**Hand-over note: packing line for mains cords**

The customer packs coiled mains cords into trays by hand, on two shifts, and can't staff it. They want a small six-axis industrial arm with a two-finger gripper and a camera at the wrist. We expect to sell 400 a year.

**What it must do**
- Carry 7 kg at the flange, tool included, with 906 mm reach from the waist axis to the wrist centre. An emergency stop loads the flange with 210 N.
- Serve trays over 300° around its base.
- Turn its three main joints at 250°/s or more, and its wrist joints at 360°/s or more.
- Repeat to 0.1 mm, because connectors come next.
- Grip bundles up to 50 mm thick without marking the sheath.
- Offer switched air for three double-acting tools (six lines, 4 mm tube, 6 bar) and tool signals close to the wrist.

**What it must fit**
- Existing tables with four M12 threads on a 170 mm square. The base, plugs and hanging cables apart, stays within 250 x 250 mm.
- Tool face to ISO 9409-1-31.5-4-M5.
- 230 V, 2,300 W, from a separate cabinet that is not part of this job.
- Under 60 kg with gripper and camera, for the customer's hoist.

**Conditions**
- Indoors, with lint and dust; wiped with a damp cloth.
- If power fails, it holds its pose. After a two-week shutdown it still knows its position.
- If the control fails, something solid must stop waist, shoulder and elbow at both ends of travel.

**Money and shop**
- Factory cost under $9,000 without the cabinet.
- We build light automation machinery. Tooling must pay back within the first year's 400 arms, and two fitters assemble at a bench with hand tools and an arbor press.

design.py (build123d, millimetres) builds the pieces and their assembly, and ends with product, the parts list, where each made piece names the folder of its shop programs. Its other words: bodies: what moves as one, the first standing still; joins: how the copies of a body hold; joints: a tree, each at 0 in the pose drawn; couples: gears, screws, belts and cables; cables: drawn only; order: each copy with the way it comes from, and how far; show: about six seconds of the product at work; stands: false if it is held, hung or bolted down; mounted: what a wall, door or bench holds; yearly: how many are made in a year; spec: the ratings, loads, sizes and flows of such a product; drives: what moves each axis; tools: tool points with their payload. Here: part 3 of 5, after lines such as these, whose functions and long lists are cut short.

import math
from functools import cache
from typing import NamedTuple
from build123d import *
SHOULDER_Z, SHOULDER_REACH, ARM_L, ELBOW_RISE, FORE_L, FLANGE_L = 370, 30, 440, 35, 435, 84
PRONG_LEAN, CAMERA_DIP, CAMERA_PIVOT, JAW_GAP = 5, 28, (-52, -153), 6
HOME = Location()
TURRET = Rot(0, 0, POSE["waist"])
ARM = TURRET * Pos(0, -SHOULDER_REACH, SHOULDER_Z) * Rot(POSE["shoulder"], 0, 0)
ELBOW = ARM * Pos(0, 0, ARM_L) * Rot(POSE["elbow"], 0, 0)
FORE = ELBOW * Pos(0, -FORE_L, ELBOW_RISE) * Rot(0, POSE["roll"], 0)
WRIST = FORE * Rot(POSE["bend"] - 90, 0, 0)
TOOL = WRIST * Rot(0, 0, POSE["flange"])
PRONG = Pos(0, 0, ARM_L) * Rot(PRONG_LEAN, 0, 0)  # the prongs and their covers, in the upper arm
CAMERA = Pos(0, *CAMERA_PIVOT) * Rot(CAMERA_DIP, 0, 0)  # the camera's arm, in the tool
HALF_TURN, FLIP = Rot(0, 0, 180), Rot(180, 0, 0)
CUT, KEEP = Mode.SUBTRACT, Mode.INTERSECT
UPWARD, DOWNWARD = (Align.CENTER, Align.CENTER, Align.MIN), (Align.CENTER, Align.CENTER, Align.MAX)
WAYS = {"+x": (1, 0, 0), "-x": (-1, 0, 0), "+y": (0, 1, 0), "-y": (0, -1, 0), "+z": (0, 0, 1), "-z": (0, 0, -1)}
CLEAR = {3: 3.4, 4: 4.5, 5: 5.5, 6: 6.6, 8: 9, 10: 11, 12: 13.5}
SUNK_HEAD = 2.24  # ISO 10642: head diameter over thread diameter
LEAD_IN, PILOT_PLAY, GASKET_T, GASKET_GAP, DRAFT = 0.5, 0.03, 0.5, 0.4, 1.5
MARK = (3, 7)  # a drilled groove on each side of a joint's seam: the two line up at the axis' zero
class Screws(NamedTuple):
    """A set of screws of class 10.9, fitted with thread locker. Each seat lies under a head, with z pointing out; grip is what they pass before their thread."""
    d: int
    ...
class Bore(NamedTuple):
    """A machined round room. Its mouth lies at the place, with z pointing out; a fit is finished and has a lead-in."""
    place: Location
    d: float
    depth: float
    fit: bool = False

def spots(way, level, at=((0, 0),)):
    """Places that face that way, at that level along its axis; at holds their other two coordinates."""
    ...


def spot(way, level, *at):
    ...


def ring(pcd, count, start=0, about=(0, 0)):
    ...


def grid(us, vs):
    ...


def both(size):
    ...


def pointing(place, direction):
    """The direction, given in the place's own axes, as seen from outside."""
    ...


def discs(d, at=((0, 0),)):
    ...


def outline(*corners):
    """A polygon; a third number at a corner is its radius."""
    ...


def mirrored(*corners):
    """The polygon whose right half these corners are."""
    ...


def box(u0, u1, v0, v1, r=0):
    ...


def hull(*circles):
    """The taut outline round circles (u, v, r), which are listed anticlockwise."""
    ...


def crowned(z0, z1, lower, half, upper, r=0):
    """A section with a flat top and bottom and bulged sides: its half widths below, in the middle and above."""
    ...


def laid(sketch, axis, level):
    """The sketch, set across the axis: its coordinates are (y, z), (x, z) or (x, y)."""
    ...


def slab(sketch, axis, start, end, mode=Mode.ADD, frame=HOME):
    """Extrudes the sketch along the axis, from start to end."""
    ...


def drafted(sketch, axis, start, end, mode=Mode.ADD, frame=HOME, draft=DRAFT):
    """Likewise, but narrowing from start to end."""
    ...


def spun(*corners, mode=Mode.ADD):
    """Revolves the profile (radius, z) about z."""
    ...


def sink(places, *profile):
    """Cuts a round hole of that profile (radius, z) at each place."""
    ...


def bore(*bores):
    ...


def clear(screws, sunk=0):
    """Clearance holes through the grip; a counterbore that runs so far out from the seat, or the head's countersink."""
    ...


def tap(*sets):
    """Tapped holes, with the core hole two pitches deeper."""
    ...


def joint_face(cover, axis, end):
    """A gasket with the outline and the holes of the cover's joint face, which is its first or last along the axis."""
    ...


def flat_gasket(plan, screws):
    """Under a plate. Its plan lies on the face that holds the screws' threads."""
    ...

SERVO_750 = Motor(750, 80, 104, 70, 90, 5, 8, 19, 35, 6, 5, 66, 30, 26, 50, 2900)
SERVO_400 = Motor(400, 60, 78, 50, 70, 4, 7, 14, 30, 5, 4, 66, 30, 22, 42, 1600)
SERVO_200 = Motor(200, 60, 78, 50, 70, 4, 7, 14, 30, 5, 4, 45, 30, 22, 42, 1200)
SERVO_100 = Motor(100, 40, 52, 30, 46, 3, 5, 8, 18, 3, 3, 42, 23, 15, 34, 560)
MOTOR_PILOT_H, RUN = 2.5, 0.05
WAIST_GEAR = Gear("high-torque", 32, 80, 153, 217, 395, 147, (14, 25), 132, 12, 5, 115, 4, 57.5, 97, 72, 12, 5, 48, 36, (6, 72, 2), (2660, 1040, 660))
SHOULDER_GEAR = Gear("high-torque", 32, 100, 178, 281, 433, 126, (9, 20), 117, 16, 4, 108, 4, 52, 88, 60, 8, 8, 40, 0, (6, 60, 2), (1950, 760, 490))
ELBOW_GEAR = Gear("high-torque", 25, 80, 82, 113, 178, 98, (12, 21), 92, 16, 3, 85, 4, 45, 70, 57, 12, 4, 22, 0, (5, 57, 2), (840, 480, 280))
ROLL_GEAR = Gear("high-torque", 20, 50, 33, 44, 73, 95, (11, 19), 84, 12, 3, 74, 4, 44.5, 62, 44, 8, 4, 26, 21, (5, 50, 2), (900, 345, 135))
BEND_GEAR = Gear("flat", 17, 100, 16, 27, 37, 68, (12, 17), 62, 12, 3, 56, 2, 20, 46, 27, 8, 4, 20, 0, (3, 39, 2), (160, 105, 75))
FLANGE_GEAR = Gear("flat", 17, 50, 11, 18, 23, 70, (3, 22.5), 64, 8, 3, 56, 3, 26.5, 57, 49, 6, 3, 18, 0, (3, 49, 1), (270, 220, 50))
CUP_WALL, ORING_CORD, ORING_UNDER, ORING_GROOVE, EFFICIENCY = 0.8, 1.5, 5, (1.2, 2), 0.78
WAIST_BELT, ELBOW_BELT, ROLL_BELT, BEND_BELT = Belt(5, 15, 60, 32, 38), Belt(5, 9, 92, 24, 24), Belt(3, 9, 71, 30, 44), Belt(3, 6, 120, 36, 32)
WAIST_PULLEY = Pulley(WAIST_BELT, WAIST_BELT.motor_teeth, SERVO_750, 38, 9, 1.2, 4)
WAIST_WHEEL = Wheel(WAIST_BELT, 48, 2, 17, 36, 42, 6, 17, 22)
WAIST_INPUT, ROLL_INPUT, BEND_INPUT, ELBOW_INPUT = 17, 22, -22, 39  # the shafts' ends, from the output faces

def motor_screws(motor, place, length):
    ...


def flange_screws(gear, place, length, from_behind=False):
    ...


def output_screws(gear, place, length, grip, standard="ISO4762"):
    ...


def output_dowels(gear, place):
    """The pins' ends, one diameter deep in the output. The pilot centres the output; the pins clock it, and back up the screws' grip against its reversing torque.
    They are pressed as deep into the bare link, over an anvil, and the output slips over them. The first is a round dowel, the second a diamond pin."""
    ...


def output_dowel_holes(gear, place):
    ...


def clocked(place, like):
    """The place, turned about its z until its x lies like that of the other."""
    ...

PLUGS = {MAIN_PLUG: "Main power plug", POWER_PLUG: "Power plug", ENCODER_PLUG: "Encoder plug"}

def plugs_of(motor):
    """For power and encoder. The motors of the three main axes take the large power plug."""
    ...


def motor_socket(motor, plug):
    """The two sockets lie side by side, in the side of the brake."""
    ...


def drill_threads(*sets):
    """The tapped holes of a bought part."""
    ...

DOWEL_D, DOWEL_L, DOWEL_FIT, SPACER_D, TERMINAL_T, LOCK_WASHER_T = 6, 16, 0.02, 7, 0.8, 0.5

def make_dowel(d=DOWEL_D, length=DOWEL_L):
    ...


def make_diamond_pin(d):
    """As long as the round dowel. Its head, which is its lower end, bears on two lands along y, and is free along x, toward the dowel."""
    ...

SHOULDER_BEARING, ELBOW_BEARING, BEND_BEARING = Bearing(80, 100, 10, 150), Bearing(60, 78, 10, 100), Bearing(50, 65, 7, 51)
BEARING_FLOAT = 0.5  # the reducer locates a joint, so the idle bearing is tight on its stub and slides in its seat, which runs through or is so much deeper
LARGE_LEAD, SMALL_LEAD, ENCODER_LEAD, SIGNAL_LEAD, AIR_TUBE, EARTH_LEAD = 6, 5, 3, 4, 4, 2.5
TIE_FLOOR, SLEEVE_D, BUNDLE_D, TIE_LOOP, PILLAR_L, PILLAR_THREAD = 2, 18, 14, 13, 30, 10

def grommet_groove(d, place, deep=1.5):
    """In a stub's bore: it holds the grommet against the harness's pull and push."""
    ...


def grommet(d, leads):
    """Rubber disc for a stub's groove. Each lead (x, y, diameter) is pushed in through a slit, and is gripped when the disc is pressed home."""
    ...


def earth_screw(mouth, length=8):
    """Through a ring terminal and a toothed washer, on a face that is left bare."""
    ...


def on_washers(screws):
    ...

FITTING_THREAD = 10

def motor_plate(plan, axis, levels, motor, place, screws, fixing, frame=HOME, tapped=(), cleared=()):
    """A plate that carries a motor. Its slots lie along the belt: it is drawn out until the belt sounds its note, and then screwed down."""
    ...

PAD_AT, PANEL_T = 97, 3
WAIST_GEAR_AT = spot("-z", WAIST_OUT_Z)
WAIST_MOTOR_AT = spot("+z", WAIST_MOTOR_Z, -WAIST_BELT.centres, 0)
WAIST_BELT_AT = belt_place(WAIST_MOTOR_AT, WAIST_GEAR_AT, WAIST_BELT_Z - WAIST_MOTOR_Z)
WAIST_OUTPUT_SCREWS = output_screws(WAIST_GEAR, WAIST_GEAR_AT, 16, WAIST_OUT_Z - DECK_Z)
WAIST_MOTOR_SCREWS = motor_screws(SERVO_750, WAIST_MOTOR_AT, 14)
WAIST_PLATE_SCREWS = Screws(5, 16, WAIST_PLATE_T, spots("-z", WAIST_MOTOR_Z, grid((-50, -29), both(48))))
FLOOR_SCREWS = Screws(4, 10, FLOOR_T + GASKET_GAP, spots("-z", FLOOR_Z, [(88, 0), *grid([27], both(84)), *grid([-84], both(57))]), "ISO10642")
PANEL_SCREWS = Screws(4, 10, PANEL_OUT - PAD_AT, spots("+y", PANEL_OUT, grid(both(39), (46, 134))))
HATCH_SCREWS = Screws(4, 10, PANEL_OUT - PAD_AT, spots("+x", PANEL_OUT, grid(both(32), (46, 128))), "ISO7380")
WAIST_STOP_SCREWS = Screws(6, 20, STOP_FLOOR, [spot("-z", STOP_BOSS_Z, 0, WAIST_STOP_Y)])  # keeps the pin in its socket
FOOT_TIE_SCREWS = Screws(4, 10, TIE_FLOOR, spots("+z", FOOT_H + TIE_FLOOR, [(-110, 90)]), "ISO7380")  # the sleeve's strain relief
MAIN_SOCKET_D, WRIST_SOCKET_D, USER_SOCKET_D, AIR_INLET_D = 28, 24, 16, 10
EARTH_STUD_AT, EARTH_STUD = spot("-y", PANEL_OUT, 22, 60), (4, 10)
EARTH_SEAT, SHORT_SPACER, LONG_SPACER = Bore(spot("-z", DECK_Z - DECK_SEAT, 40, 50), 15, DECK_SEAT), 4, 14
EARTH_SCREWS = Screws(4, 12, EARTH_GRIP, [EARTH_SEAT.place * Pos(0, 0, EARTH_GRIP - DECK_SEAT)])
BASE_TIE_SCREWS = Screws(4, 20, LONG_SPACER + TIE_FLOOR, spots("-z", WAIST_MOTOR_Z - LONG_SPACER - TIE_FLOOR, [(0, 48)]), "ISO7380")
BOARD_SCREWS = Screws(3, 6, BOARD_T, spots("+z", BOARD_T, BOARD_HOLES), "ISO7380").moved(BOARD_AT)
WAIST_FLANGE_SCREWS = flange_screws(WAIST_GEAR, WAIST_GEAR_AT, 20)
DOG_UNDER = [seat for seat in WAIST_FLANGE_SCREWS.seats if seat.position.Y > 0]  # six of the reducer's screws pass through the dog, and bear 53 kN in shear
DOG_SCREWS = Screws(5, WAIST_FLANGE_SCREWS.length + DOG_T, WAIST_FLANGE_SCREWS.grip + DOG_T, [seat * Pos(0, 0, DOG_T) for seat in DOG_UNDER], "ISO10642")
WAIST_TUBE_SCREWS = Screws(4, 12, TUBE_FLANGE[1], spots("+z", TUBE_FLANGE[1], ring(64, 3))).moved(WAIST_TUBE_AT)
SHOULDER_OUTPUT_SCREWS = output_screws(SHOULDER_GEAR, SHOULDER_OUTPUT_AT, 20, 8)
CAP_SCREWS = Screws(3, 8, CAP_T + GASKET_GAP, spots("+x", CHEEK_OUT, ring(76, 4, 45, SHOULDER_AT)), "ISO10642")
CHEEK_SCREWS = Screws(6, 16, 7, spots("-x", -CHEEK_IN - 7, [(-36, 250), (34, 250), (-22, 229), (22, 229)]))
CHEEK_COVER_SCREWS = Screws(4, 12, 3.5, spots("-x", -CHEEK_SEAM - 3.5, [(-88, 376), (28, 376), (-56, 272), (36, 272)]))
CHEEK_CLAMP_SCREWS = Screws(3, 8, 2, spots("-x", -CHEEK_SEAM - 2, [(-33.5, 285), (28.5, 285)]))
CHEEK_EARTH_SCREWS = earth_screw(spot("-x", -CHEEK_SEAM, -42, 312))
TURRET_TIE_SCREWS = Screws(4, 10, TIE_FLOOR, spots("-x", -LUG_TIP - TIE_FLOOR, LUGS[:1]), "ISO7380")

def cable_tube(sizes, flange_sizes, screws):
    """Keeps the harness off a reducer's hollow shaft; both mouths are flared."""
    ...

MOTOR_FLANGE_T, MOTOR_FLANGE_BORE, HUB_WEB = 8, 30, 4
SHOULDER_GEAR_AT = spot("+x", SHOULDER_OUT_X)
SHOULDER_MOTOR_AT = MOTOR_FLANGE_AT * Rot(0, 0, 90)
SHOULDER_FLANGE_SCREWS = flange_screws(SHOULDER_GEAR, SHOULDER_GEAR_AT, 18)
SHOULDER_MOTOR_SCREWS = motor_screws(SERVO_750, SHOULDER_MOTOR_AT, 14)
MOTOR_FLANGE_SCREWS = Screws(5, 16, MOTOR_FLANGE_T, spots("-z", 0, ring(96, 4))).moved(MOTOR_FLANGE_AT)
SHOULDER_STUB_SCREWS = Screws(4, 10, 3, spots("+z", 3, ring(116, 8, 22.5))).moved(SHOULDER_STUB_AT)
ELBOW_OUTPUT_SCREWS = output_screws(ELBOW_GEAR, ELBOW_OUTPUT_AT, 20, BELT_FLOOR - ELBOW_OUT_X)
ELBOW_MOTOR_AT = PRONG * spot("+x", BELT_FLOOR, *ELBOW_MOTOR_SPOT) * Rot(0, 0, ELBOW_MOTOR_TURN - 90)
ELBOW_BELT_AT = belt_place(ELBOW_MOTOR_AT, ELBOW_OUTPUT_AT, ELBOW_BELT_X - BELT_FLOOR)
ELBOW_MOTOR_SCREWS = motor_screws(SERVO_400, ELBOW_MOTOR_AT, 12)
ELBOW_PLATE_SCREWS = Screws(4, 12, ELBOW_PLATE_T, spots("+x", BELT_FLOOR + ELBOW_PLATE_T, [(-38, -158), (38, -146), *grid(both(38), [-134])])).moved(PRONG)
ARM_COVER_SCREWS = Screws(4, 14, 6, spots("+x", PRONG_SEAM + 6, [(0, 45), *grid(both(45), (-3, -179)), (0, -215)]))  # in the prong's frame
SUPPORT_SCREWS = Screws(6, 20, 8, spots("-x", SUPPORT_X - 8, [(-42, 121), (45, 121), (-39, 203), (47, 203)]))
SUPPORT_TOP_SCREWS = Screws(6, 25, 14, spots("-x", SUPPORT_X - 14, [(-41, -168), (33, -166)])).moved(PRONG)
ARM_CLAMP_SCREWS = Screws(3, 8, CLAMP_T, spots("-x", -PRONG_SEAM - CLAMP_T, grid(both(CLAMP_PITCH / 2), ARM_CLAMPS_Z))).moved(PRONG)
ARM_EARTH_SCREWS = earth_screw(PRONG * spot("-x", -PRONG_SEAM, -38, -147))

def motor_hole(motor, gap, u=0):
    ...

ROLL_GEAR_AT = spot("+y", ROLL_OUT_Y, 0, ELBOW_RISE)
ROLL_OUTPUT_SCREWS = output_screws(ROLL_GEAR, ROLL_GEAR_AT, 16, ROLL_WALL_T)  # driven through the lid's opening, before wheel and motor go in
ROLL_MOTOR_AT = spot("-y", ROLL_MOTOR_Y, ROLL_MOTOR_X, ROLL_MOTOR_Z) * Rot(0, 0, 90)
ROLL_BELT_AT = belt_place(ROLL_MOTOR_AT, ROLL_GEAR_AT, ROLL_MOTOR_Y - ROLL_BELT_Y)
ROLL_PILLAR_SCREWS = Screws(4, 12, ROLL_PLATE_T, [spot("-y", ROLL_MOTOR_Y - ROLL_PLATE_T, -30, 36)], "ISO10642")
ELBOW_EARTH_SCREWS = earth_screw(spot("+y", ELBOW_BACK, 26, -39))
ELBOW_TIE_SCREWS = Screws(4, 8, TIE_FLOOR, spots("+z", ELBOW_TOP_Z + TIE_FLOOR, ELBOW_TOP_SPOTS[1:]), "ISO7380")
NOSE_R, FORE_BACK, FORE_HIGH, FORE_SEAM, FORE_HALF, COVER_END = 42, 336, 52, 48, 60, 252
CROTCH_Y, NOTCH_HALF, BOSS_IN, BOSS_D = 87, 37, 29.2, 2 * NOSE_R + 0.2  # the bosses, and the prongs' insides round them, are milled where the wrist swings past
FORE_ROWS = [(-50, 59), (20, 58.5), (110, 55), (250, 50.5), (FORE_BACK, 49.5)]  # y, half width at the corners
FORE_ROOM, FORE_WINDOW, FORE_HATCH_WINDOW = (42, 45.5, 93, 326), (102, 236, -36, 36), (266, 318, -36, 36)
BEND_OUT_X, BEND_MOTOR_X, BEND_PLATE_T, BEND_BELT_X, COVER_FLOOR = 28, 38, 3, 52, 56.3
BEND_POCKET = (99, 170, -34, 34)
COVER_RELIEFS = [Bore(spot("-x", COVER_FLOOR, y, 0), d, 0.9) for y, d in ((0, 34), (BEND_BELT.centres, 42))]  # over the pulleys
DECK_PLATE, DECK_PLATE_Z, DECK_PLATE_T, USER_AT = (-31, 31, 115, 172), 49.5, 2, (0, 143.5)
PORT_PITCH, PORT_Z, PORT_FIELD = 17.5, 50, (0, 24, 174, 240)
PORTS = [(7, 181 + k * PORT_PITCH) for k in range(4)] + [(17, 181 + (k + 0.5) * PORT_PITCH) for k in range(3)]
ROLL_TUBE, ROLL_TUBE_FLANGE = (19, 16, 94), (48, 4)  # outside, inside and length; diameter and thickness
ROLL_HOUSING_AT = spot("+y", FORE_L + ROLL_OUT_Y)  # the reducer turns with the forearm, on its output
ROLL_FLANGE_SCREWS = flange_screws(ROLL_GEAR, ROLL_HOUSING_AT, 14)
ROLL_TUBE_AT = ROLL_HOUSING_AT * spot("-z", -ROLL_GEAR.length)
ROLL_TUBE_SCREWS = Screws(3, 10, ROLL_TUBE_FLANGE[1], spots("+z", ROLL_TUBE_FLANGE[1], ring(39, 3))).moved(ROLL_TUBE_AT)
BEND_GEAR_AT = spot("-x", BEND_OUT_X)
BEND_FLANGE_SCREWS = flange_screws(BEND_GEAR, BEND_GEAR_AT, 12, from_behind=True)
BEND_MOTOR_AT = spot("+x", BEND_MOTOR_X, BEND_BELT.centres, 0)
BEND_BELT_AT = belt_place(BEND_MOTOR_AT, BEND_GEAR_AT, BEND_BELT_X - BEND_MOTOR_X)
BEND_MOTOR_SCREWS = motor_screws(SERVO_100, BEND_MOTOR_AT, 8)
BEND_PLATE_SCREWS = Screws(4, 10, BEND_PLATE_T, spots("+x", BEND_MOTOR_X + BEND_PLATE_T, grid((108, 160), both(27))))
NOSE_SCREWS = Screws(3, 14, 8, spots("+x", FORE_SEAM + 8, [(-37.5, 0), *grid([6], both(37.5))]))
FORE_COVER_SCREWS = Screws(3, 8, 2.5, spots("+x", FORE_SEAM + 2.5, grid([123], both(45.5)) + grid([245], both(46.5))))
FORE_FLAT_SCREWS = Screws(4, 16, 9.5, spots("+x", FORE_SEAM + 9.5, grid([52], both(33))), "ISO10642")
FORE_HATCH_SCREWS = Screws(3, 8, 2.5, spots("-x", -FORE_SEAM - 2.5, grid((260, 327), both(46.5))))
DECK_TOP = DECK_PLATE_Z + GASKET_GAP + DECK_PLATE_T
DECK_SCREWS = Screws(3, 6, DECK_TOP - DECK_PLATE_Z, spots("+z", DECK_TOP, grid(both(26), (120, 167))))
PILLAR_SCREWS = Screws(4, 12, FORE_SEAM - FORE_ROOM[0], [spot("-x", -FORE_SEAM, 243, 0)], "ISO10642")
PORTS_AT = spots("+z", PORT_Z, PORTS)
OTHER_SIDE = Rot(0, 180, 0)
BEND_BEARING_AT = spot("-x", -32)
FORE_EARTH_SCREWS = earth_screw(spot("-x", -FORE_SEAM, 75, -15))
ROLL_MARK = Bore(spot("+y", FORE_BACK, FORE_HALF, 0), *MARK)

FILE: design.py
FORK_MARK = Bore(spot("-z", -NOSE_R - 1, BOSS_IN + 3, 0), MARK[0], 2.5)
FORE_BACK_BORE = Bore(spot("+y", FORE_BACK), ROLL_GEAR.body, FORE_BACK - FORE_ROOM[3], fit=True)
BEND_DRIVE_BORES = [
    Bore(spot("+x", FORE_SEAM), BEND_GEAR.od + 1, FORE_SEAM - BEND_OUT_X - BEND_GEAR.flange[0]),
    Bore(spot("+x", BEND_OUT_X + BEND_GEAR.flange[0]), BEND_GEAR.body, 12, fit=True)]
BEND_IDLE_BORES = [
    Bore(spot("-x", -FORE_SEAM), BEND_BEARING.seat, FORE_SEAM + BEND_BEARING_AT.position.X + BEARING_FLOAT, fit=True),
    Bore(BEND_BEARING_AT * Pos(0, 0, -BEARING_FLOAT), BEND_BEARING.od - 5, 4)]
DECK_BORE = Bore(spot("+z", DECK_PLATE_Z, *USER_AT), USER_SOCKET_D + 9, 6)


def fore_side(end, grow=0):
    """The side view, from the nose back to that end."""
    with BuildSketch() as side:
        add(hull((0, 0, NOSE_R + grow), (110, 0, 50.5 + grow)))
        add(outline((110, -50.5 - grow), (FORE_BACK + 5, -FORE_HIGH - grow), (FORE_BACK + 5, FORE_HIGH + grow), (110, 50.5 + grow)))
        add(box(-60, end, -70, 70), mode=KEEP)
    return side.sketch


@cache
def fore_skin():
    """The forearm with its three covers."""
    with BuildPart() as skin:
        loft([laid(crowned(-56, 56, corner, FORE_HALF, corner), "y", y) for y, corner in FORE_ROWS])
        slab(fore_side(FORE_BACK + 4), "x", -70, 70, KEEP)
    return skin.part


def fore_notch():
    with BuildPart() as notch:
        slab(box(-NOTCH_HALF, NOTCH_HALF, -60, CROTCH_Y, 3), "z", -70, 70)
        slab(discs(BOSS_D), "x", BOSS_IN, 50, CUT)
        slab(discs(BOSS_D), "x", -50, -BOSS_IN, CUT)
    return notch.part


@cache
def forearm_body():
    with BuildPart() as body:
        add(fore_skin())
        slab(box(-60, COVER_END + 0.4, -70, 70), "x", FORE_SEAM, 70, CUT)
        slab(box(-60, 350, -70, 70), "x", -70, -FORE_SEAM, CUT)
    return body.part


@cache
def forearm_room():
    half, high, front, back = FORE_ROOM
    with BuildPart() as room:
        slab(box(-half, half, -high, high, 14), "y", front, back)
        slab(box(*FORE_WINDOW, 8), "x", -70, 70)
        slab(box(FORE_HATCH_WINDOW[0], back - 4, -36, 36, 8), "x", 0, 51)
        slab(box(*FORE_HATCH_WINDOW, 8), "x", -70, 0)
        slab(box(front - 1, BEND_POCKET[1] + 4, -50, 50), "x", 27, 70, CUT)  # seat of the motor plate
        slab(motor_hole(SERVO_100, 2, BEND_BELT.centres), "x", 20, 70)
    return room.part


def deck_recess():
    return offset(box(*DECK_PLATE, 3), 0.5, mode=Mode.PRIVATE)


def make_forearm():
    with BuildPart() as forearm:
        add(forearm_body())
        add([fore_notch(), forearm_room()], mode=CUT)
        slab(box(*BEND_POCKET, 6), "x", BEND_MOTOR_X, FORE_SEAM, CUT)
        slab(deck_recess(), "z", DECK_PLATE_Z, 60, CUT)
        slab(box(*PORT_FIELD, 3.5), "z", PORT_Z, 60, CUT)
        sink(PORTS_AT, (CLEAR[5] / 2, 0), (CLEAR[5] / 2, -6))
        bore(FORE_BACK_BORE, *BEND_DRIVE_BORES, *BEND_IDLE_BORES, DECK_BORE, ROLL_MARK, FORK_MARK)
        clear(PILLAR_SCREWS)
        tap(ROLL_FLANGE_SCREWS, BEND_FLANGE_SCREWS, BEND_PLATE_SCREWS, FORE_HATCH_SCREWS, DECK_SCREWS, FORE_EARTH_SCREWS)
        tap(*[screws.moved(side) for screws in (NOSE_SCREWS, FORE_COVER_SCREWS, FORE_FLAT_SCREWS) for side in (HOME, OTHER_SIDE)])
    return forearm.part


@cache
def fore_cover_body():
    with BuildPart() as body:
        add(fore_skin())
        drafted(fore_side(COVER_END, -0.1), "x", FORE_SEAM + GASKET_GAP, 70, KEEP)
    return body.part


@cache
def fore_cover_room():  # for the belt, or the cable
    with BuildPart() as room:
        drafted(hull((0, 0, 31), (178, 0, 23)), "x", FORE_SEAM - 3, COVER_FLOOR, draft=10)
        fillet(room.faces().sort_by(Axis.X)[-1].edges(), 3)
    return room.part


@cache
def make_fore_cover():
    with BuildPart() as cover:
        add(fore_cover_body())
        add(fore_cover_room(), mode=CUT)
        bore(*COVER_RELIEFS)
        for screws in (NOSE_SCREWS, FORE_COVER_SCREWS, FORE_FLAT_SCREWS):
            clear(screws, sunk=12)
    return cover.part


@cache
def make_fore_gasket():
    return joint_face(make_fore_cover(), "x", 0)


@cache
def fore_hatch_body():
    with BuildPart() as body:
        add(fore_skin())
        drafted(box(COVER_END + 0.4, FORE_BACK - 0.1, -70, 70), "x", -FORE_SEAM - GASKET_GAP, -70, KEEP)
    return body.part


@cache
def fore_hatch_room():
    with BuildPart() as room:
        drafted(box(266, 322, -27, 27, 10), "x", 3 - FORE_SEAM, -FORE_SEAM - 6.5, draft=20)
        fillet(room.faces().sort_by(Axis.X)[0].edges(), 3)
    return room.part


@cache
def make_fore_hatch():
    with BuildPart() as hatch:
        add(fore_hatch_body())
        add(fore_hatch_room(), mode=CUT)
        clear(FORE_HATCH_SCREWS, sunk=12)
    return hatch.part


def make_hatch_gasket():
    return joint_face(make_fore_hatch(), "x", -1)


def make_deck_plate():
    with BuildPart() as plate:
        slab(box(*DECK_PLATE, 3), "z", DECK_TOP - DECK_PLATE_T, DECK_TOP)
        bore(Bore(spot("+z", DECK_TOP, *USER_AT), USER_SOCKET_D + 0.3, DECK_PLATE_T))
        clear(DECK_SCREWS)
    return plate.part


def make_deck_gasket():
    return flat_gasket(laid(box(*DECK_PLATE, 3) - discs(DECK_BORE.d, [USER_AT]), "z", DECK_PLATE_Z), DECK_SCREWS)


PORT_THREADS = Screws(5, FITTING_THREAD, PORT_Z - FORE_ROOM[1], PORTS_AT)
MANIFOLD_T, VALVE_H, GALLERY_D, SUPPLY_Z, EXHAUST_Z = 16, 12, 3, 33.5, 39
VALVE_INLET_AT = spot("+y", PORT_FIELD[3], PORTS[0][0], SUPPLY_Z)
INLET_THREADS = Screws(5, FITTING_THREAD, 0, [VALVE_INLET_AT])


def make_valve_block():
    """Three valves with a closed centre, on a manifold. Each serves one port of either row; the fourth port of the long row is their common exhaust.
    The passages are drawn with the first valve switched on."""
    top, (first_x, first_y), (exhaust_x, exhaust_y), (second_x, second_y) = FORE_ROOM[1], PORTS[0], PORTS[3], PORTS[4]
    with BuildPart() as block:
        slab(box(-6, 26, PORT_FIELD[2], PORT_FIELD[3], 2), "z", top - MANIFOLD_T, top)
        for _, y in PORTS[4:]:
            slab(box(-6, 26, y - 5, y + 5, 1), "z", top - MANIFOLD_T - VALVE_H, top - MANIFOLD_T)
        drill_threads(PORT_THREADS, INLET_THREADS)
        slab(discs(GALLERY_D, [(first_x, SUPPLY_Z)]), "y", first_y - 2, PORT_FIELD[3], CUT)
        slab(discs(GALLERY_D + 0.2, [PORTS[0]]), "z", SUPPLY_Z - 2, top, CUT)
        slab(discs(GALLERY_D, [(second_y, EXHAUST_Z), (exhaust_y, EXHAUST_Z)]), "x", second_x, second_x + 8, CUT)
        slab(discs(GALLERY_D, [(exhaust_y, EXHAUST_Z)]), "x", exhaust_x, second_x, CUT)
        slab(discs(GALLERY_D + 0.2, [(second_x + 6, EXHAUST_Z)]), "y", second_y - 2, exhaust_y + 2, CUT)
    return block.part


def make_bend_motor_plate():
    plan = box(BEND_POCKET[0] + 2, BEND_POCKET[1] - 2, BEND_POCKET[2] + 1, BEND_POCKET[3] - 1, 6)
    return motor_plate(plan, "x", (BEND_MOTOR_X, BEND_MOTOR_X + BEND_PLATE_T), SERVO_100, BEND_MOTOR_AT, BEND_MOTOR_SCREWS, BEND_PLATE_SCREWS)


def make_roll_tube():
    return cable_tube(ROLL_TUBE, ROLL_TUBE_FLANGE, ROLL_TUBE_SCREWS.moved(ROLL_TUBE_AT.inverse()))


# ---------------------------------------------------------------- Wrist
WRIST_R, WRIST_HALF, WRIST_BULGE, NECK_D, NECK_Z = 41, BEND_OUT_X, 44, 72, -52
FLANGE_OUT_Z, WRIST_OPENING, WRIST_WEB, BEND_SPIGOT, FLANGE_HUB_WEB = -74.5, 36, 3.5, 18, 1.5
WRIST_STUB_BORE, WRIST_STUB_L, NOSE_RELIEF = 30, 14, 2 * NOSE_R + 2.5
ISO_BOSS, ISO_RECESS, ISO_PCD, ISO_PIN = 40, 20, 31.5, 5  # ISO 9409-1-31.5-4-M5
COLLAR_T = 3.5
NECK_WAIST_D, NECK_RIM_H, NECK_BLEND = 64, 8, 7

BEND_OUTPUT_SCREWS = output_screws(BEND_GEAR, BEND_GEAR_AT, 10, WRIST_WEB)
WRIST_STUB_AT = spot("-x", -WRIST_HALF)
WRIST_STUB_SCREWS = Screws(3, 20, WRIST_STUB_L, spots("+z", WRIST_STUB_L, ring(43, 4, 45))).moved(WRIST_STUB_AT)
FLANGE_GEAR_AT = spot("-z", FLANGE_OUT_Z)
FLANGE_GEAR_SCREWS = flange_screws(FLANGE_GEAR, FLANGE_GEAR_AT, 25)
FLANGE_MOTOR_AT = FLANGE_GEAR_AT * Pos(0, 0, -FLANGE_GEAR.length) * HALF_TURN
FLANGE_MOTOR_SCREWS = motor_screws(SERVO_100, FLANGE_MOTOR_AT, 10)
FLANGE_HUB_SCREWS = Screws(3, 6, FLANGE_HUB_WEB, [FLANGE_MOTOR_AT * Pos(0, 0, SERVO_100.shaft_l + FLANGE_HUB_WEB)])
WRIST_PLUGS = Screws(4, 8, 2.5, [spot("-y", 0.6 - WRIST_BULGE, 0, 3), spot("-y", 1.2 - NECK_D / 2, 0, -43)], "ISO10642")  # they blank the threads for a user's cable clamps
WRIST_SIDE_BORES = [
    Bore(WRIST_STUB_AT, WRIST_OPENING, 8, fit=True),
    Bore(spot("-x", 15), WRIST_OPENING - 1, WRIST_HALF - WRIST_WEB - 15)]
WRIST_DRIVE_BORES = [Bore(spot("+x", WRIST_HALF), BEND_SPIGOT, WRIST_WEB, fit=True)]
NECK_BORES = [Bore(spot("-z", NECK_Z), FLANGE_GEAR.body, 4.5, fit=True)]
POCKET_TOP = FLANGE_MOTOR_AT.position.Z + SERVO_100.frame_l + SERVO_100.brake_l + 1.5
ENCODER_BORE = Bore(spot("-z", POCKET_TOP), SERVO_100.encoder_d + 3, SERVO_100.encoder_l)
WRIST_MARK = Bore(spot("+x", WRIST_HALF, WRIST_R, 0), *MARK)
FLANGE_MARK = Bore(spot("+z", -FLANGE_GEAR.flange[0], -FLANGE_GEAR.od / 2, 0), *MARK)  # in the reducer's frame
WRIST_EARTH_SCREWS = earth_screw(WRIST_STUB_AT * spot("+z", WRIST_STUB_L, 0, 20))
WRIST_GROMMET_AT = WRIST_STUB_AT * Pos(0, 0, 2.5)
WRIST_GROOVE = grommet_groove(WRIST_STUB_BORE, WRIST_STUB_AT.inverse() * WRIST_GROMMET_AT, deep=0.5)
EARTH_IN, EARTH_OUT = (-6, -1.5), (11.5, -1.5)  # the earth lead's two holes in the grommet


@cache
def wrist_skin(stock=0):
    with BuildPart() as skin:
        with BuildSketch(Plane.XZ) as barrel:
            with BuildLine():
                Polyline((-17, WRIST_R), (-45, WRIST_R), (-45, 0), (45, 0), (45, WRIST_R), (17, WRIST_R))
                ThreePointArc((17, WRIST_R), (0, WRIST_BULGE), (-17, WRIST_R))
            make_face()
        revolve(barrel.sketch, Axis.X)
        slab(discs(NECK_WAIST_D), "z", NECK_Z + 1, 0)
        fillet(skin.edges(Select.NEW), NECK_BLEND)
        rim = NECK_Z + NECK_RIM_H
        spun((0, NECK_Z - stock), (NECK_D / 2, NECK_Z - stock), (NECK_D / 2, rim, 1.5), (NECK_WAIST_D / 2 - 1, rim + 3.5), (0, rim + 3.5))  # milled round, as it swings between the prongs
        with Locations(WRIST_PLUGS.seats[1] * Pos(0, 0, 0.6)):  # the lower plug's boss
            Cone(8.5, 5.5, 10, align=DOWNWARD)
        slab(discs(NOSE_RELIEF), "x", WRIST_HALF + stock, 50, CUT)  # clear of the fork
        slab(discs(NOSE_RELIEF), "x", -50, -WRIST_HALF - stock, CUT)
    return skin.part


def motor_pocket(stock=0):
    """Milled in one set-up with the reducer's pilot, 1.5 clear of the motor."""
    half = SERVO_100.side / 2 + 1.5 - stock
    return box(-half, half, -half, half, 6.5)


def make_wrist_body():
    with BuildPart() as body:
        add(wrist_skin())
        slab(motor_pocket(), "z", NECK_Z, POCKET_TOP, CUT)
        bore(ENCODER_BORE, *WRIST_SIDE_BORES, *WRIST_DRIVE_BORES, *NECK_BORES, WRIST_MARK, *output_dowel_holes(BEND_GEAR, BEND_GEAR_AT))
        clear(BEND_OUTPUT_SCREWS)
        clear(WRIST_PLUGS, sunk=2)
        tap(WRIST_STUB_SCREWS, FLANGE_GEAR_SCREWS, WRIST_PLUGS)
    return body.part


def make_wrist_stub():
    r, pilot, inner = BEND_BEARING.journal / 2, WRIST_OPENING / 2 - PILOT_PLAY / 2, WRIST_STUB_BORE / 2
    shoulder = BEND_BEARING.wide - BEND_BEARING_AT.position.X - WRIST_HALF
    with BuildPart() as stub:
        spun((inner, -3), (pilot - 0.5, -3), (pilot, -2.5), (pilot, 0), (r - 0.5, 0), (r, 0.5), (r, shoulder), (r + 2.5, shoulder), (r + 2.5, WRIST_STUB_L), (inner + 1.5, WRIST_STUB_L), (inner, WRIST_STUB_L - 1.5))
        bore(WRIST_GROOVE)
        clear(WRIST_STUB_SCREWS.moved(WRIST_STUB_AT.inverse()))
        tap(WRIST_EARTH_SCREWS.moved(WRIST_STUB_AT.inverse()))
    return stub.part


def make_wrist_grommet():
    places = [*[FLANGE_MOTOR_AT * motor_socket(SERVO_100, plug) for plug in plugs_of(SERVO_100)], Pos(0, *EARTH_IN), Pos(0, *EARTH_OUT)]
    holes = [(WRIST_GROMMET_AT.inverse() * place).position for place in places]
    return grommet(WRIST_GROOVE.d, [(hole.X, hole.Y, d) for hole, d in zip(holes, (SMALL_LEAD, ENCODER_LEAD, EARTH_LEAD, EARTH_LEAD))])


# ---------------------------------------------------------------- Tool
GRIPPER, GRIPPER_TOP, GRIPPER_BOTTOM, GRIPPER_EAR, ADAPTER_T = (47.5, 34), -95, -184, 5, 10
GRIPPER_SOCKET, GRIPPER_HOLES = (8, -112), grid(both(42.5), both(25))
GRIPPER_SEAM, GRIPPER_PIN_HOLES = (-16.4, -15.6), [(0, -107), (-25, -112)]
JAW_Y, JAW_W, JAW_H, JAW_STROKE, PINION_D = -11, 12, 12, 30, 5.8
HOLDER_TOP, HOLDER_DECK, HOLDER_HALF, HOLDER_W, HOLDER_END = GRIPPER_BOTTOM - 1, -202, 19, 46, -254
FINGER_HALF, FINGER_TIP, FINGER_KNEE, FINGER_SKIN, PAD_T, PAD_W = 13, -337, (36, -274), 3, 1.5, 24
RIB_TOP, RIB_PITCH, RIB_T, RIB_SLANT, RIB_COUNT = -182, 7.5, 2.2, -30, 18
BRACKET_T, LINK_HALF, LINK_R, HOOD_T, HOOD_FOOT = 4, 18, 11, 2, 14
HOOD, HOOD_HALF, CAMERA_SIZE = (-92, -61, -19, 12), 30, (90, 25, 25)  # in the camera's frame: front, rear, bottom, top

TOOL_FLANGE_SCREWS = output_screws(FLANGE_GEAR, FLANGE_GEAR_AT, 10, COLLAR_T, "ISO10642")  # flush, so that all 6 mm of the boss are free
ADAPTER_SCREWS = Screws(5, 12, 5.5, spots("-z", -FLANGE_L - 5.5, ring(ISO_PCD, 4, 45)))
ISO_PIN_AT = spot("-z", 5 - FLANGE_L, ISO_PCD / 2, 0)
GRIPPER_SCREWS = Screws(4, 12, GRIPPER_EAR, spots("-z", GRIPPER_TOP - GRIPPER_EAR, GRIPPER_HOLES))
BRACKET_SCREWS = Screws(4, 10, BRACKET_T, spots("-y", -GRIPPER[1] - BRACKET_T, grid(both(25), (-128, -177))))
PIVOT_WASHER = (8.4, 16, 1.6)
PIVOT_GRIP = BRACKET_T + PIVOT_WASHER[2]
PIVOT_SCREWS = Screws(8, 16, PIVOT_GRIP, [spot(way, WAYS[way][0] * (LINK_HALF + PIVOT_GRIP), *CAMERA_PIVOT) for way in ("+x", "-x")])
HOOD_SCREWS = Screws(4, 10, HOOD_T, spots("-z", -LINK_R - HOOD_T, grid(both(11), [HOOD[1] + 9])))
LINK_TIE_SCREWS = Screws(4, 8, TIE_FLOOR, spots("+z", LINK_R + TIE_FLOOR, [(-TIE_LOOP, -20)]), "ISO7380")
CAMERA_AT = spot("+z", HOOD[3] - HOOD_T, 0, (HOOD[0] + HOOD[1]) / 2)
CAMERA_SCREWS = Screws(3, 5, HOOD_T, spots("+z", HOOD_T, grid(both(22.5), [0]))).moved(CAMERA_AT)
JAW_AT = Pos(JAW_GAP / 2, 0, 0)  # a finger's own x = 0 is the face behind its pad
HOLDER_SCREWS = Screws(4, 16, 9, spots("-z", HOLDER_TOP - 9, grid((14, 32), [JAW_Y + 2.5])))
FINGER_PINS, FINGER_BEAD_D = [(9, -210), (39, -210), (39, -246)], 13.5
FINGER_SCREWS = Screws(3, 35, HOLDER_HALF - 3 + FINGER_HALF, spots("+y", HOLDER_HALF - 3, FINGER_PINS))


FLANGE_HIGH, FLANGE_PILOT_H, ISO_RECESS_DEPTH = FLANGE_L + FLANGE_OUT_Z, 2, 4
FLANGE_PIN_BORE = Bore(spot("+z", FLANGE_HIGH, ISO_PCD / 2, 0), ISO_PIN, 6)  # H7, to ISO 9409-1: the tool brings the pin
COLLAR_MARK = Bore(spot("+z", COLLAR_T, -FLANGE_GEAR.out_d / 2, 0), MARK[0], COLLAR_T)
ISO_THREADS = ADAPTER_SCREWS.moved(FLANGE_GEAR_AT.inverse())


def make_tool_flange():
    """ISO 9409-1-31.5-4-M5; z = 0 lies on the reducer's output."""
    r, boss, pilot, high, low = FLANGE_GEAR.out_d / 2, ISO_BOSS / 2 - 0.01, FLANGE_GEAR.shaft / 2, FLANGE_HIGH, -FLANGE_PILOT_H
    with BuildPart() as flange:
        spun((0, low), (pilot - 0.3, low), (pilot, low + 0.3), (pilot, 0), (r, 0), (r, COLLAR_T), (boss, COLLAR_T), (boss, high - 0.5), (boss - 0.5, high), (0, high))
        bore(Bore(spot("+z", high), ISO_RECESS, ISO_RECESS_DEPTH, fit=True), FLANGE_PIN_BORE, COLLAR_MARK, *output_dowel_holes(FLANGE_GEAR, HOME))
        sink(ISO_THREADS.mouths, (ISO_THREADS.d / 2, 0), (ISO_THREADS.d / 2, -high))
        clear(TOOL_FLANGE_SCREWS.moved(FLANGE_GEAR_AT.inverse()))
    return flange.part


ADAPTER_BOSS, ADAPTER_TOP = 46, 2 - FLANGE_L
ADAPTER_BORES = [Bore(spot("+z", ADAPTER_TOP), ISO_BOSS, ADAPTER_TOP + FLANGE_L, fit=True), Bore(spot("+z", -FLANGE_L, ISO_PCD / 2, 0), ISO_PIN - DOWEL_FIT, 5)]


def adapter_plan():
    return box(*both(GRIPPER[0]), *both(GRIPPER[1]), 2)


def make_gripper_adapter():
    with BuildPart() as adapter:
        slab(adapter_plan(), "z", GRIPPER_TOP, GRIPPER_TOP + ADAPTER_T)
        slab(discs(ADAPTER_BOSS), "z", GRIPPER_TOP + ADAPTER_T, ADAPTER_TOP)
        bore(*ADAPTER_BORES)
        clear(ADAPTER_SCREWS, sunk=6)
        sink(GRIPPER_SCREWS.mouths, (GRIPPER_SCREWS.d / 2, 0), (GRIPPER_SCREWS.d / 2, -ADAPTER_T))
    return adapter.part


def jaw_bar(play=0):
    return mirrored((JAW_W / 2 + play, -play), (JAW_W / 2 + play, 7 - play), (JAW_W / 2 + 2 + play, 7 - play), (JAW_W / 2 + 2 + play, JAW_H + play))


def make_gripper_body():
    half, deep = GRIPPER
    with BuildPart() as body:
        slab(box(-half, half, -deep, deep), "z", GRIPPER_BOTTOM, GRIPPER_TOP)
        chamfer(body.edges().filter_by(Axis.Z), 2)
        for x, y in GRIPPER_HOLES:  # grooves for the screws
            slab(box(x - 5.5, x + 5.5, y - 5, y + 5, 3), "z", GRIPPER_BOTTOM, GRIPPER_TOP - GRIPPER_EAR, CUT)
        for y in both(JAW_Y):
            slab(Pos(y, GRIPPER_BOTTOM) * jaw_bar(RUN), "x", -half, half, CUT)
        for x in both(half):  # seams of the side covers
            slab(box(x - 0.5, x + 0.5, *GRIPPER_SEAM), "z", GRIPPER_BOTTOM, GRIPPER_TOP, CUT)
        bore(*[Bore(place, 3, 5) for place in spots("-y", -deep, GRIPPER_PIN_HOLES)])
        slab(discs(14, [GRIPPER_SOCKET]), "x", -half - 8, -half)
        slab(discs(PINION_D + 2), "z", GRIPPER_BOTTOM + 6.5, GRIPPER_BOTTOM + 20, CUT)
        slab(discs(31), "z", GRIPPER_BOTTOM + 19.7, GRIPPER_BOTTOM + 60.3, CUT)
        clear(GRIPPER_SCREWS)
        drill_threads(BRACKET_SCREWS, BRACKET_SCREWS.moved(HALF_TURN))
    return body.part


def make_gripper_rotor():
    """With the pinion, between the two jaws' racks."""
    with BuildPart() as rotor:
        slab(discs(PINION_D), "z", GRIPPER_BOTTOM + 7, GRIPPER_BOTTOM + 20)
        slab(discs(30), "z", GRIPPER_BOTTOM + 20, GRIPPER_BOTTOM + 60)
    return rotor.part


@cache
def make_gripper_jaw():
    with BuildPart() as jaw:
        slab(Pos(JAW_Y, GRIPPER_BOTTOM) * jaw_bar(), "x", -44, 42)
        slab(box(6, 42, JAW_Y - JAW_W / 2, JAW_Y + JAW_W / 2), "z", HOLDER_TOP, GRIPPER_BOTTOM)
        drill_threads(HOLDER_SCREWS)
    return jaw.part


def holder_plan():
    return outline((2, HOLDER_TOP), (HOLDER_W - 7, HOLDER_TOP), (HOLDER_W - 7, -193, 4.5), (HOLDER_W, -193, 2), (HOLDER_W, HOLDER_END, 3), (35, HOLDER_END, 4), (2, -214, 4))


@cache
def make_finger_holder():
    with BuildPart() as holder:
        slab(holder_plan(), "y", -HOLDER_HALF, HOLDER_HALF)
        slab(box(0, 60, HOLDER_END - 1, HOLDER_DECK), "y", -FINGER_HALF, FINGER_HALF, CUT)
        clear(HOLDER_SCREWS, sunk=HOLDER_TOP - HOLDER_SCREWS.grip - HOLDER_DECK)
        clear(FINGER_SCREWS, sunk=3)
        sink(FINGER_SCREWS.mouths, (FINGER_SCREWS.d / 2, 0), (FINGER_SCREWS.d / 2, FINGER_HALF - HOLDER_HALF))
    return holder.part


FINGER_PLAN = [(0, HOLDER_DECK), (HOLDER_W - 2, HOLDER_DECK), (HOLDER_W - 2, -250), FINGER_KNEE, (3, FINGER_TIP), (0, FINGER_TIP)]


@cache
def make_finger():
    """A fin ray: two skins joined by slanted ribs, which wrap round the work. Its TPU is a hard one, Shore 95 A (60 MPa)."""
    with BuildSketch() as cells:
        add(outline(*FINGER_PLAN))
        offset(amount=-FINGER_SKIN, kind=Kind.INTERSECTION)
        with Locations(*[(0, RIB_TOP - k * RIB_PITCH) for k in range(RIB_COUNT)]):
            Rectangle(120, RIB_T, rotation=RIB_SLANT, mode=CUT)
        add(discs(8.5, FINGER_PINS), mode=CUT)
    with BuildPart() as finger:
        slab(outline(*FINGER_PLAN) + discs(FINGER_BEAD_D, FINGER_PINS[2:]), "y", -FINGER_HALF, FINGER_HALF)
        slab(Sketch([face for face in cells.faces() if face.area > 12]), "y", -FINGER_HALF, FINGER_HALF, CUT)
        clear(FINGER_SCREWS)
    return finger.part


PAD_L = math.floor(math.dist(FINGER_KNEE, FINGER_PLAN[4]))
GRIP_PAD_L = 116
GRIP_PAD_AT = spot("-x", 0, 0, FINGER_TIP + GRIP_PAD_L / 2)
BACK_PAD_AT = Pos((FINGER_KNEE[0] + 3) / 2, 0, (FINGER_KNEE[1] + FINGER_TIP) / 2) * Rot(0, math.degrees(math.atan2(FINGER_KNEE[0] - 3, FINGER_KNEE[1] - FINGER_TIP)), 0) * spot("+x", 0)


@cache
def make_pad(length):
    with BuildPart() as pad:
        with BuildSketch():
            RectangleRounded(PAD_W, length, 2)
        extrude(amount=PAD_T)
    return pad.part


BRACKET_PLAN = [(31, -183, 4), (31, -168, 3), (LINK_HALF - BRACKET_T, -168), (LINK_HALF - BRACKET_T, -138), (31, -138, 3), (31, -122, 4)]


def make_camera_bracket():
    """Sheet, with two ears folded up for the link."""
    (y, z), back, t = CAMERA_PIVOT, -GRIPPER[1], BRACKET_T
    with BuildPart() as ears:
        slab(mirrored((LINK_HALF + t, y - LINK_R), (LINK_HALF + t, back, 2 * t)), "z", z - LINK_R, z + LINK_R)
        slab(mirrored((LINK_HALF, y - LINK_R), (LINK_HALF, back - t, t)), "z", z - LINK_R, z + LINK_R, CUT)
        fillet(ears.edges().filter_by(Axis.X).group_by(Axis.Y)[0], LINK_R - 1)
    with BuildPart() as bracket:
        slab(mirrored(*BRACKET_PLAN), "y", back - t, back)
        add(ears.part)
        clear(BRACKET_SCREWS)
        clear(PIVOT_SCREWS)
    return bracket.part


LINK_HOLE = Bore(spot("+x", LINK_HALF, -38, 0), 14, 2 * LINK_HALF)


def link_plan():
    return outline((LINK_R - 2, -LINK_R, LINK_R - 1), (LINK_R - 2, LINK_R, LINK_R - 1), (HOOD[1], LINK_R), (HOOD[1], -LINK_R, 3))


def make_camera_link():
    with BuildPart() as link:
        slab(link_plan(), "x", -LINK_HALF, LINK_HALF)
        bore(LINK_HOLE)
        tap(PIVOT_SCREWS.moved(CAMERA.inverse()), HOOD_SCREWS, LINK_TIE_SCREWS)
    return link.part


def make_camera_hood():
    front, rear, bottom, top = HOOD
    t, foot = HOOD_T, rear + HOOD_FOOT
    with BuildPart() as hood:
        slab(outline((front, bottom), (front, top, 2 * t), (rear, top, 2 * t), (rear, -LINK_R, t), (foot, -LINK_R),
                     (foot, -LINK_R - t), (rear - t, -LINK_R - t, 2 * t), (rear - t, top - t, t), (front + t, top - t, t), (front + t, bottom)), "x", -HOOD_HALF, HOOD_HALF)
        clear(HOOD_SCREWS)
        clear(CAMERA_SCREWS)
    return hood.part


def make_camera():
    """Depth camera; its back is z = 0 and it looks down."""
    long, wide, deep = CAMERA_SIZE
    with BuildPart() as camera:
        with BuildSketch():
            SlotOverall(long, wide)
        extrude(amount=-deep)
        fillet(camera.faces().sort_by(Axis.Z)[-1].edges(), 5)
        sink(spots("-z", -deep, grid((-32, -17, 4, 33), [0])), (4, 0), (4, -1))
        drill_threads(CAMERA_SCREWS.moved(CAMERA_AT.inverse()))
    return camera.part


# ---------------------------------------------------------------- Where the drives' turning parts lie
def belt_ends(belt, place):
    """The two pulleys' places, turned so that their grooves take the belt's teeth."""
    return place * Rot(0, 0, belt.phases[0]), place * Pos(belt.centres, 0, 0) * Rot(0, 0, belt.phases[1])


WAIST_PULLEY_AT, WAIST_DRIVEN = belt_ends(WAIST_BELT, WAIST_BELT_AT)
ELBOW_PULLEY_AT, ELBOW_DRIVEN = belt_ends(ELBOW_BELT, ELBOW_BELT_AT)
ROLL_PULLEY_AT, ROLL_DRIVEN = belt_ends(ROLL_BELT, ROLL_BELT_AT)
BEND_PULLEY_AT, BEND_DRIVEN = belt_ends(BEND_BELT, BEND_BELT_AT)

WAIST_INPUT_AT, ROLL_INPUT_AT, BEND_INPUT_AT = clocked(WAIST_GEAR_AT, WAIST_DRIVEN), clocked(ROLL_GEAR_AT, ROLL_DRIVEN), clocked(BEND_GEAR_AT, BEND_DRIVEN)
WAIST_WHEEL_AT, ROLL_WHEEL_AT, BEND_WHEEL_AT = WAIST_INPUT_AT * spot("+z", WAIST_INPUT), ROLL_INPUT_AT * spot("+z", ROLL_INPUT), BEND_INPUT_AT * spot("-z", BEND_INPUT)
BEHIND_PANEL, BEHIND_DECK = spot("-z", -PANEL_T), spot("-z", -DECK_PLATE_T)
DECK_SOCKET_AT = spot("+z", DECK_TOP, *USER_AT)
EARTH_TERMINALS_AT = [
    EARTH_STUD_AT * Pos(0, 0, PANEL_T) * HALF_TURN, EARTH_SCREWS.mouths[0] * Pos(0, 0, SHORT_SPACER) * Rot(0, 0, -150), TURRET * CHEEK_EARTH_SCREWS.mouths[0] * Rot(0, 0, 15),
    ARM * ARM_EARTH_SCREWS.mouths[0], ELBOW * ELBOW_EARTH_SCREWS.mouths[0] * Rot(0, 0, -90), FORE * FORE_EARTH_SCREWS.mouths[0], WRIST * WRIST_EARTH_SCREWS.mouths[0] * Rot(0, 0, -60)]
MOTORS = {"Waist": SERVO_750, "Shoulder": SERVO_750, "Elbow": SERVO_400, "Roll": SERVO_200, "Bend": SERVO_100, "Flange": SERVO_100}
MOTORS_AT = {"Waist": WAIST_MOTOR_AT, "Shoulder": ARM * SHOULDER_MOTOR_AT, "Elbow": ARM * ELBOW_MOTOR_AT, "Roll": ELBOW * ROLL_MOTOR_AT, "Bend": FORE * BEND_MOTOR_AT, "Flange": WRIST * FLANGE_MOTOR_AT}
SOCKETS_AT = {plug: {axis: MOTORS_AT[axis] * motor_socket(motor, plug) for axis, motor in MOTORS.items() if plug in plugs_of(motor)} for plug in PLUGS}
SHOULDER_TIP = SERVO_750.shaft_l - SHOULDER_GEAR.length - MOTOR_FLANGE_T
FLANGE_TIP = SERVO_100.shaft_l - FLANGE_GEAR.length

# The tapped holes of the reducers, in their own frames
REAR_THREADS = {
    WAIST_GEAR: [WAIST_TUBE_SCREWS.moved(WAIST_GEAR_AT.inverse())], SHOULDER_GEAR: [MOTOR_FLANGE_SCREWS.moved(SHOULDER_GEAR_AT.inverse())], ELBOW_GEAR: [],
    ROLL_GEAR: [ROLL_TUBE_SCREWS.moved(ROLL_HOUSING_AT.inverse())], BEND_GEAR: [], FLANGE_GEAR: [FLANGE_MOTOR_SCREWS.moved(FLANGE_GEAR_AT.inverse())]}
OUTPUT_THREADS = {gear: output_screws(gear, HOME, screws.length, screws.grip) for gear, screws in (
    (WAIST_GEAR, WAIST_OUTPUT_SCREWS), (SHOULDER_GEAR, SHOULDER_OUTPUT_SCREWS), (ELBOW_GEAR, ELBOW_OUTPUT_SCREWS),
    (ROLL_GEAR, ROLL_OUTPUT_SCREWS), (BEND_GEAR, BEND_OUTPUT_SCREWS), (FLANGE_GEAR, TOOL_FLANGE_SCREWS))}


def oring_place(gear):
    return Pos(0, 0, -gear.flange[1] - ORING_UNDER)


def dowel_of(gear, place):
    d = gear.dowels[0]
    return output_dowels(gear, place)[0] * make_dowel(d, 2 * d)


def diamond_pin_of(gear, place):
    return output_dowels(gear, place)[1] * make_diamond_pin(gear.dowels[0])


def between(screws):
    """Midway between two screws' mouths, with x from the one to the other."""
    first, second = screws
    return Location(Plane((first.position + second.position) / 2, second.position - first.position, pointing(first, (0, 0, 1))))


def without(screws, k):
    return screws._replace(seats=screws.seats[:k] + screws.seats[k + 1:])


def joined(*sets):
    return sets[0]._replace(seats=[seat for screws in sets for seat in screws.seats])


# Two ties of the sleeve sit on spacers, under longer cover screws
LEFT_PRONG = PRONG * HALF_TURN
ARM_TIE_FOOT = LEFT_PRONG * ARM_COVER_SCREWS.seats[2] * Rot(0, 0, -90)
FORE_TIE_FOOT = FORE_FLAT_SCREWS.seats[1] * Pos(0, 0, (SPACER_D - SUNK_HEAD * 4) / 2)
ARM_TIE_AT, FORE_TIE_AT = ARM_TIE_FOOT * Pos(0, 0, LONG_SPACER), FORE_TIE_FOOT * Pos(0, 0, SHORT_SPACER)
TURRET_TIE_AT, ELBOW_TIE_AT = TURRET_TIE_SCREWS.mouths[0] * Rot(0, 0, -90), ELBOW_TIE_SCREWS.mouths[0] * Rot(0, 0, 90)
FOOT_TIE_AT, LINK_TIE_AT = FOOT_TIE_SCREWS.mouths[0] * Rot(0, 0, -90), CAMERA * LINK_TIE_SCREWS.mouths[0]

# The harness is held on both sides of each joint that twists it: by clamps in the cheek and the arm support, by ties in base, elbow and forearm,
# and by grommets in the grooved stubs of shoulder, elbow and wrist
CLAMPS_AT = [TURRET * between(CHEEK_CLAMP_SCREWS.mouths), ARM * between(ARM_CLAMP_SCREWS.mouths[0::2]), ARM * between(ARM_CLAMP_SCREWS.mouths[1::2])]
BASE_TIE_AT = BASE_TIE_SCREWS.mouths[0] * Pos(0, 0, LONG_SPACER) * Rot(0, 0, 90)
ROLL_PILLAR_AT, PILLAR_AT = ROLL_PILLAR_SCREWS.mouths[0] * FLIP, PILLAR_SCREWS.mouths[0] * OTHER_SIDE
ROLL_TIE_AT, PILLAR_TIE_AT = ROLL_PILLAR_AT * Pos(0, 0, PILLAR_L), PILLAR_AT * Pos(0, 0, PILLAR_L)

TOOL_PLUG_AT, TOOL_PLUG = spot("-x", -30, 150, 13), (26, 50)  # lies on the bench behind the base


def make_tool_plug():
    d, long = TOOL_PLUG
    with BuildPart() as plug:
        spun((0, 0), (d / 2 - 3, 0), (d / 2, -8), (d / 2, -long), (d / 2 - 2, -long), (d / 2 - 2, 8 - long), (0, 8 - long))
    return plug.part


# ---------------------------------------------------------------- Screws, by the body that carries them
RIGHT_JAW, LEFT_JAW = TOOL * JAW_AT, TOOL * HALF_TURN * JAW_AT
FRAMES = {"base": HOME, "turret": TURRET, "upper arm": ARM, "elbow": ELBOW, "forearm": FORE, "wrist": WRIST, "tool": TOOL, "right jaw": RIGHT_JAW, "left jaw": LEFT_JAW,
          "waist input": HOME, "waist rotor": HOME, "shoulder rotor": ARM, "elbow input": ARM, "elbow rotor": ARM,
          "roll input": ELBOW, "roll rotor": ELBOW, "bend input": FORE, "bend rotor": FORE, "flange rotor": WRIST}
SCREWS_BY_BODY = {
    "base": {
        "Floor plate screw": FLOOR_SCREWS, "Panel screw": PANEL_SCREWS, "Hatch screw": HATCH_SCREWS, "Earth screw": EARTH_SCREWS,
        "Board screw": BOARD_SCREWS, "Waist output screw": WAIST_OUTPUT_SCREWS, "Waist motor screw": WAIST_MOTOR_SCREWS, "Waist plate screw": on_washers(WAIST_PLATE_SCREWS),
        "Base tie screw": BASE_TIE_SCREWS, "Foot tie screw": FOOT_TIE_SCREWS, "Waist stop screw": WAIST_STOP_SCREWS},
    "waist input": {"Waist wheel screw": WAIST_WHEEL.screws.moved(WAIST_WHEEL_AT)},
    "waist rotor": {"Waist set screw": WAIST_PULLEY.set_screws.moved(WAIST_PULLEY_AT)},
    "turret": {
        "Waist flange screw": WAIST_FLANGE_SCREWS._replace(seats=[seat for seat in WAIST_FLANGE_SCREWS.seats if seat not in DOG_UNDER]), "Dog screw": DOG_SCREWS,
        "Waist tube screw": WAIST_TUBE_SCREWS, "Shoulder output screw": SHOULDER_OUTPUT_SCREWS, "Shoulder cap screw": CAP_SCREWS,
        "Cheek screw": CHEEK_SCREWS, "Cheek clamp screw": CHEEK_CLAMP_SCREWS, "Cheek cover screw": CHEEK_COVER_SCREWS, "Turret tie screw": TURRET_TIE_SCREWS, "Cheek earth screw": CHEEK_EARTH_SCREWS},
    "upper arm": {
        "Shoulder flange screw": SHOULDER_FLANGE_SCREWS, "Motor flange screw": MOTOR_FLANGE_SCREWS, "Shoulder motor screw": SHOULDER_MOTOR_SCREWS, "Shoulder stub screw": SHOULDER_STUB_SCREWS,
        "Elbow output screw": ELBOW_OUTPUT_SCREWS, "Elbow motor screw": ELBOW_MOTOR_SCREWS, "Elbow plate screw": on_washers(ELBOW_PLATE_SCREWS),
        "Support screw": SUPPORT_SCREWS, "Support top screw": SUPPORT_TOP_SCREWS, "Arm clamp screw": ARM_CLAMP_SCREWS, "Arm earth screw": ARM_EARTH_SCREWS,
        "Arm cover screw": joined(ARM_COVER_SCREWS.moved(PRONG), without(ARM_COVER_SCREWS, 2).moved(LEFT_PRONG)),
        "Arm tie screw": Screws(4, 30, 0, [ARM_TIE_AT * Pos(0, 0, TIE_FLOOR)], "ISO7380")},
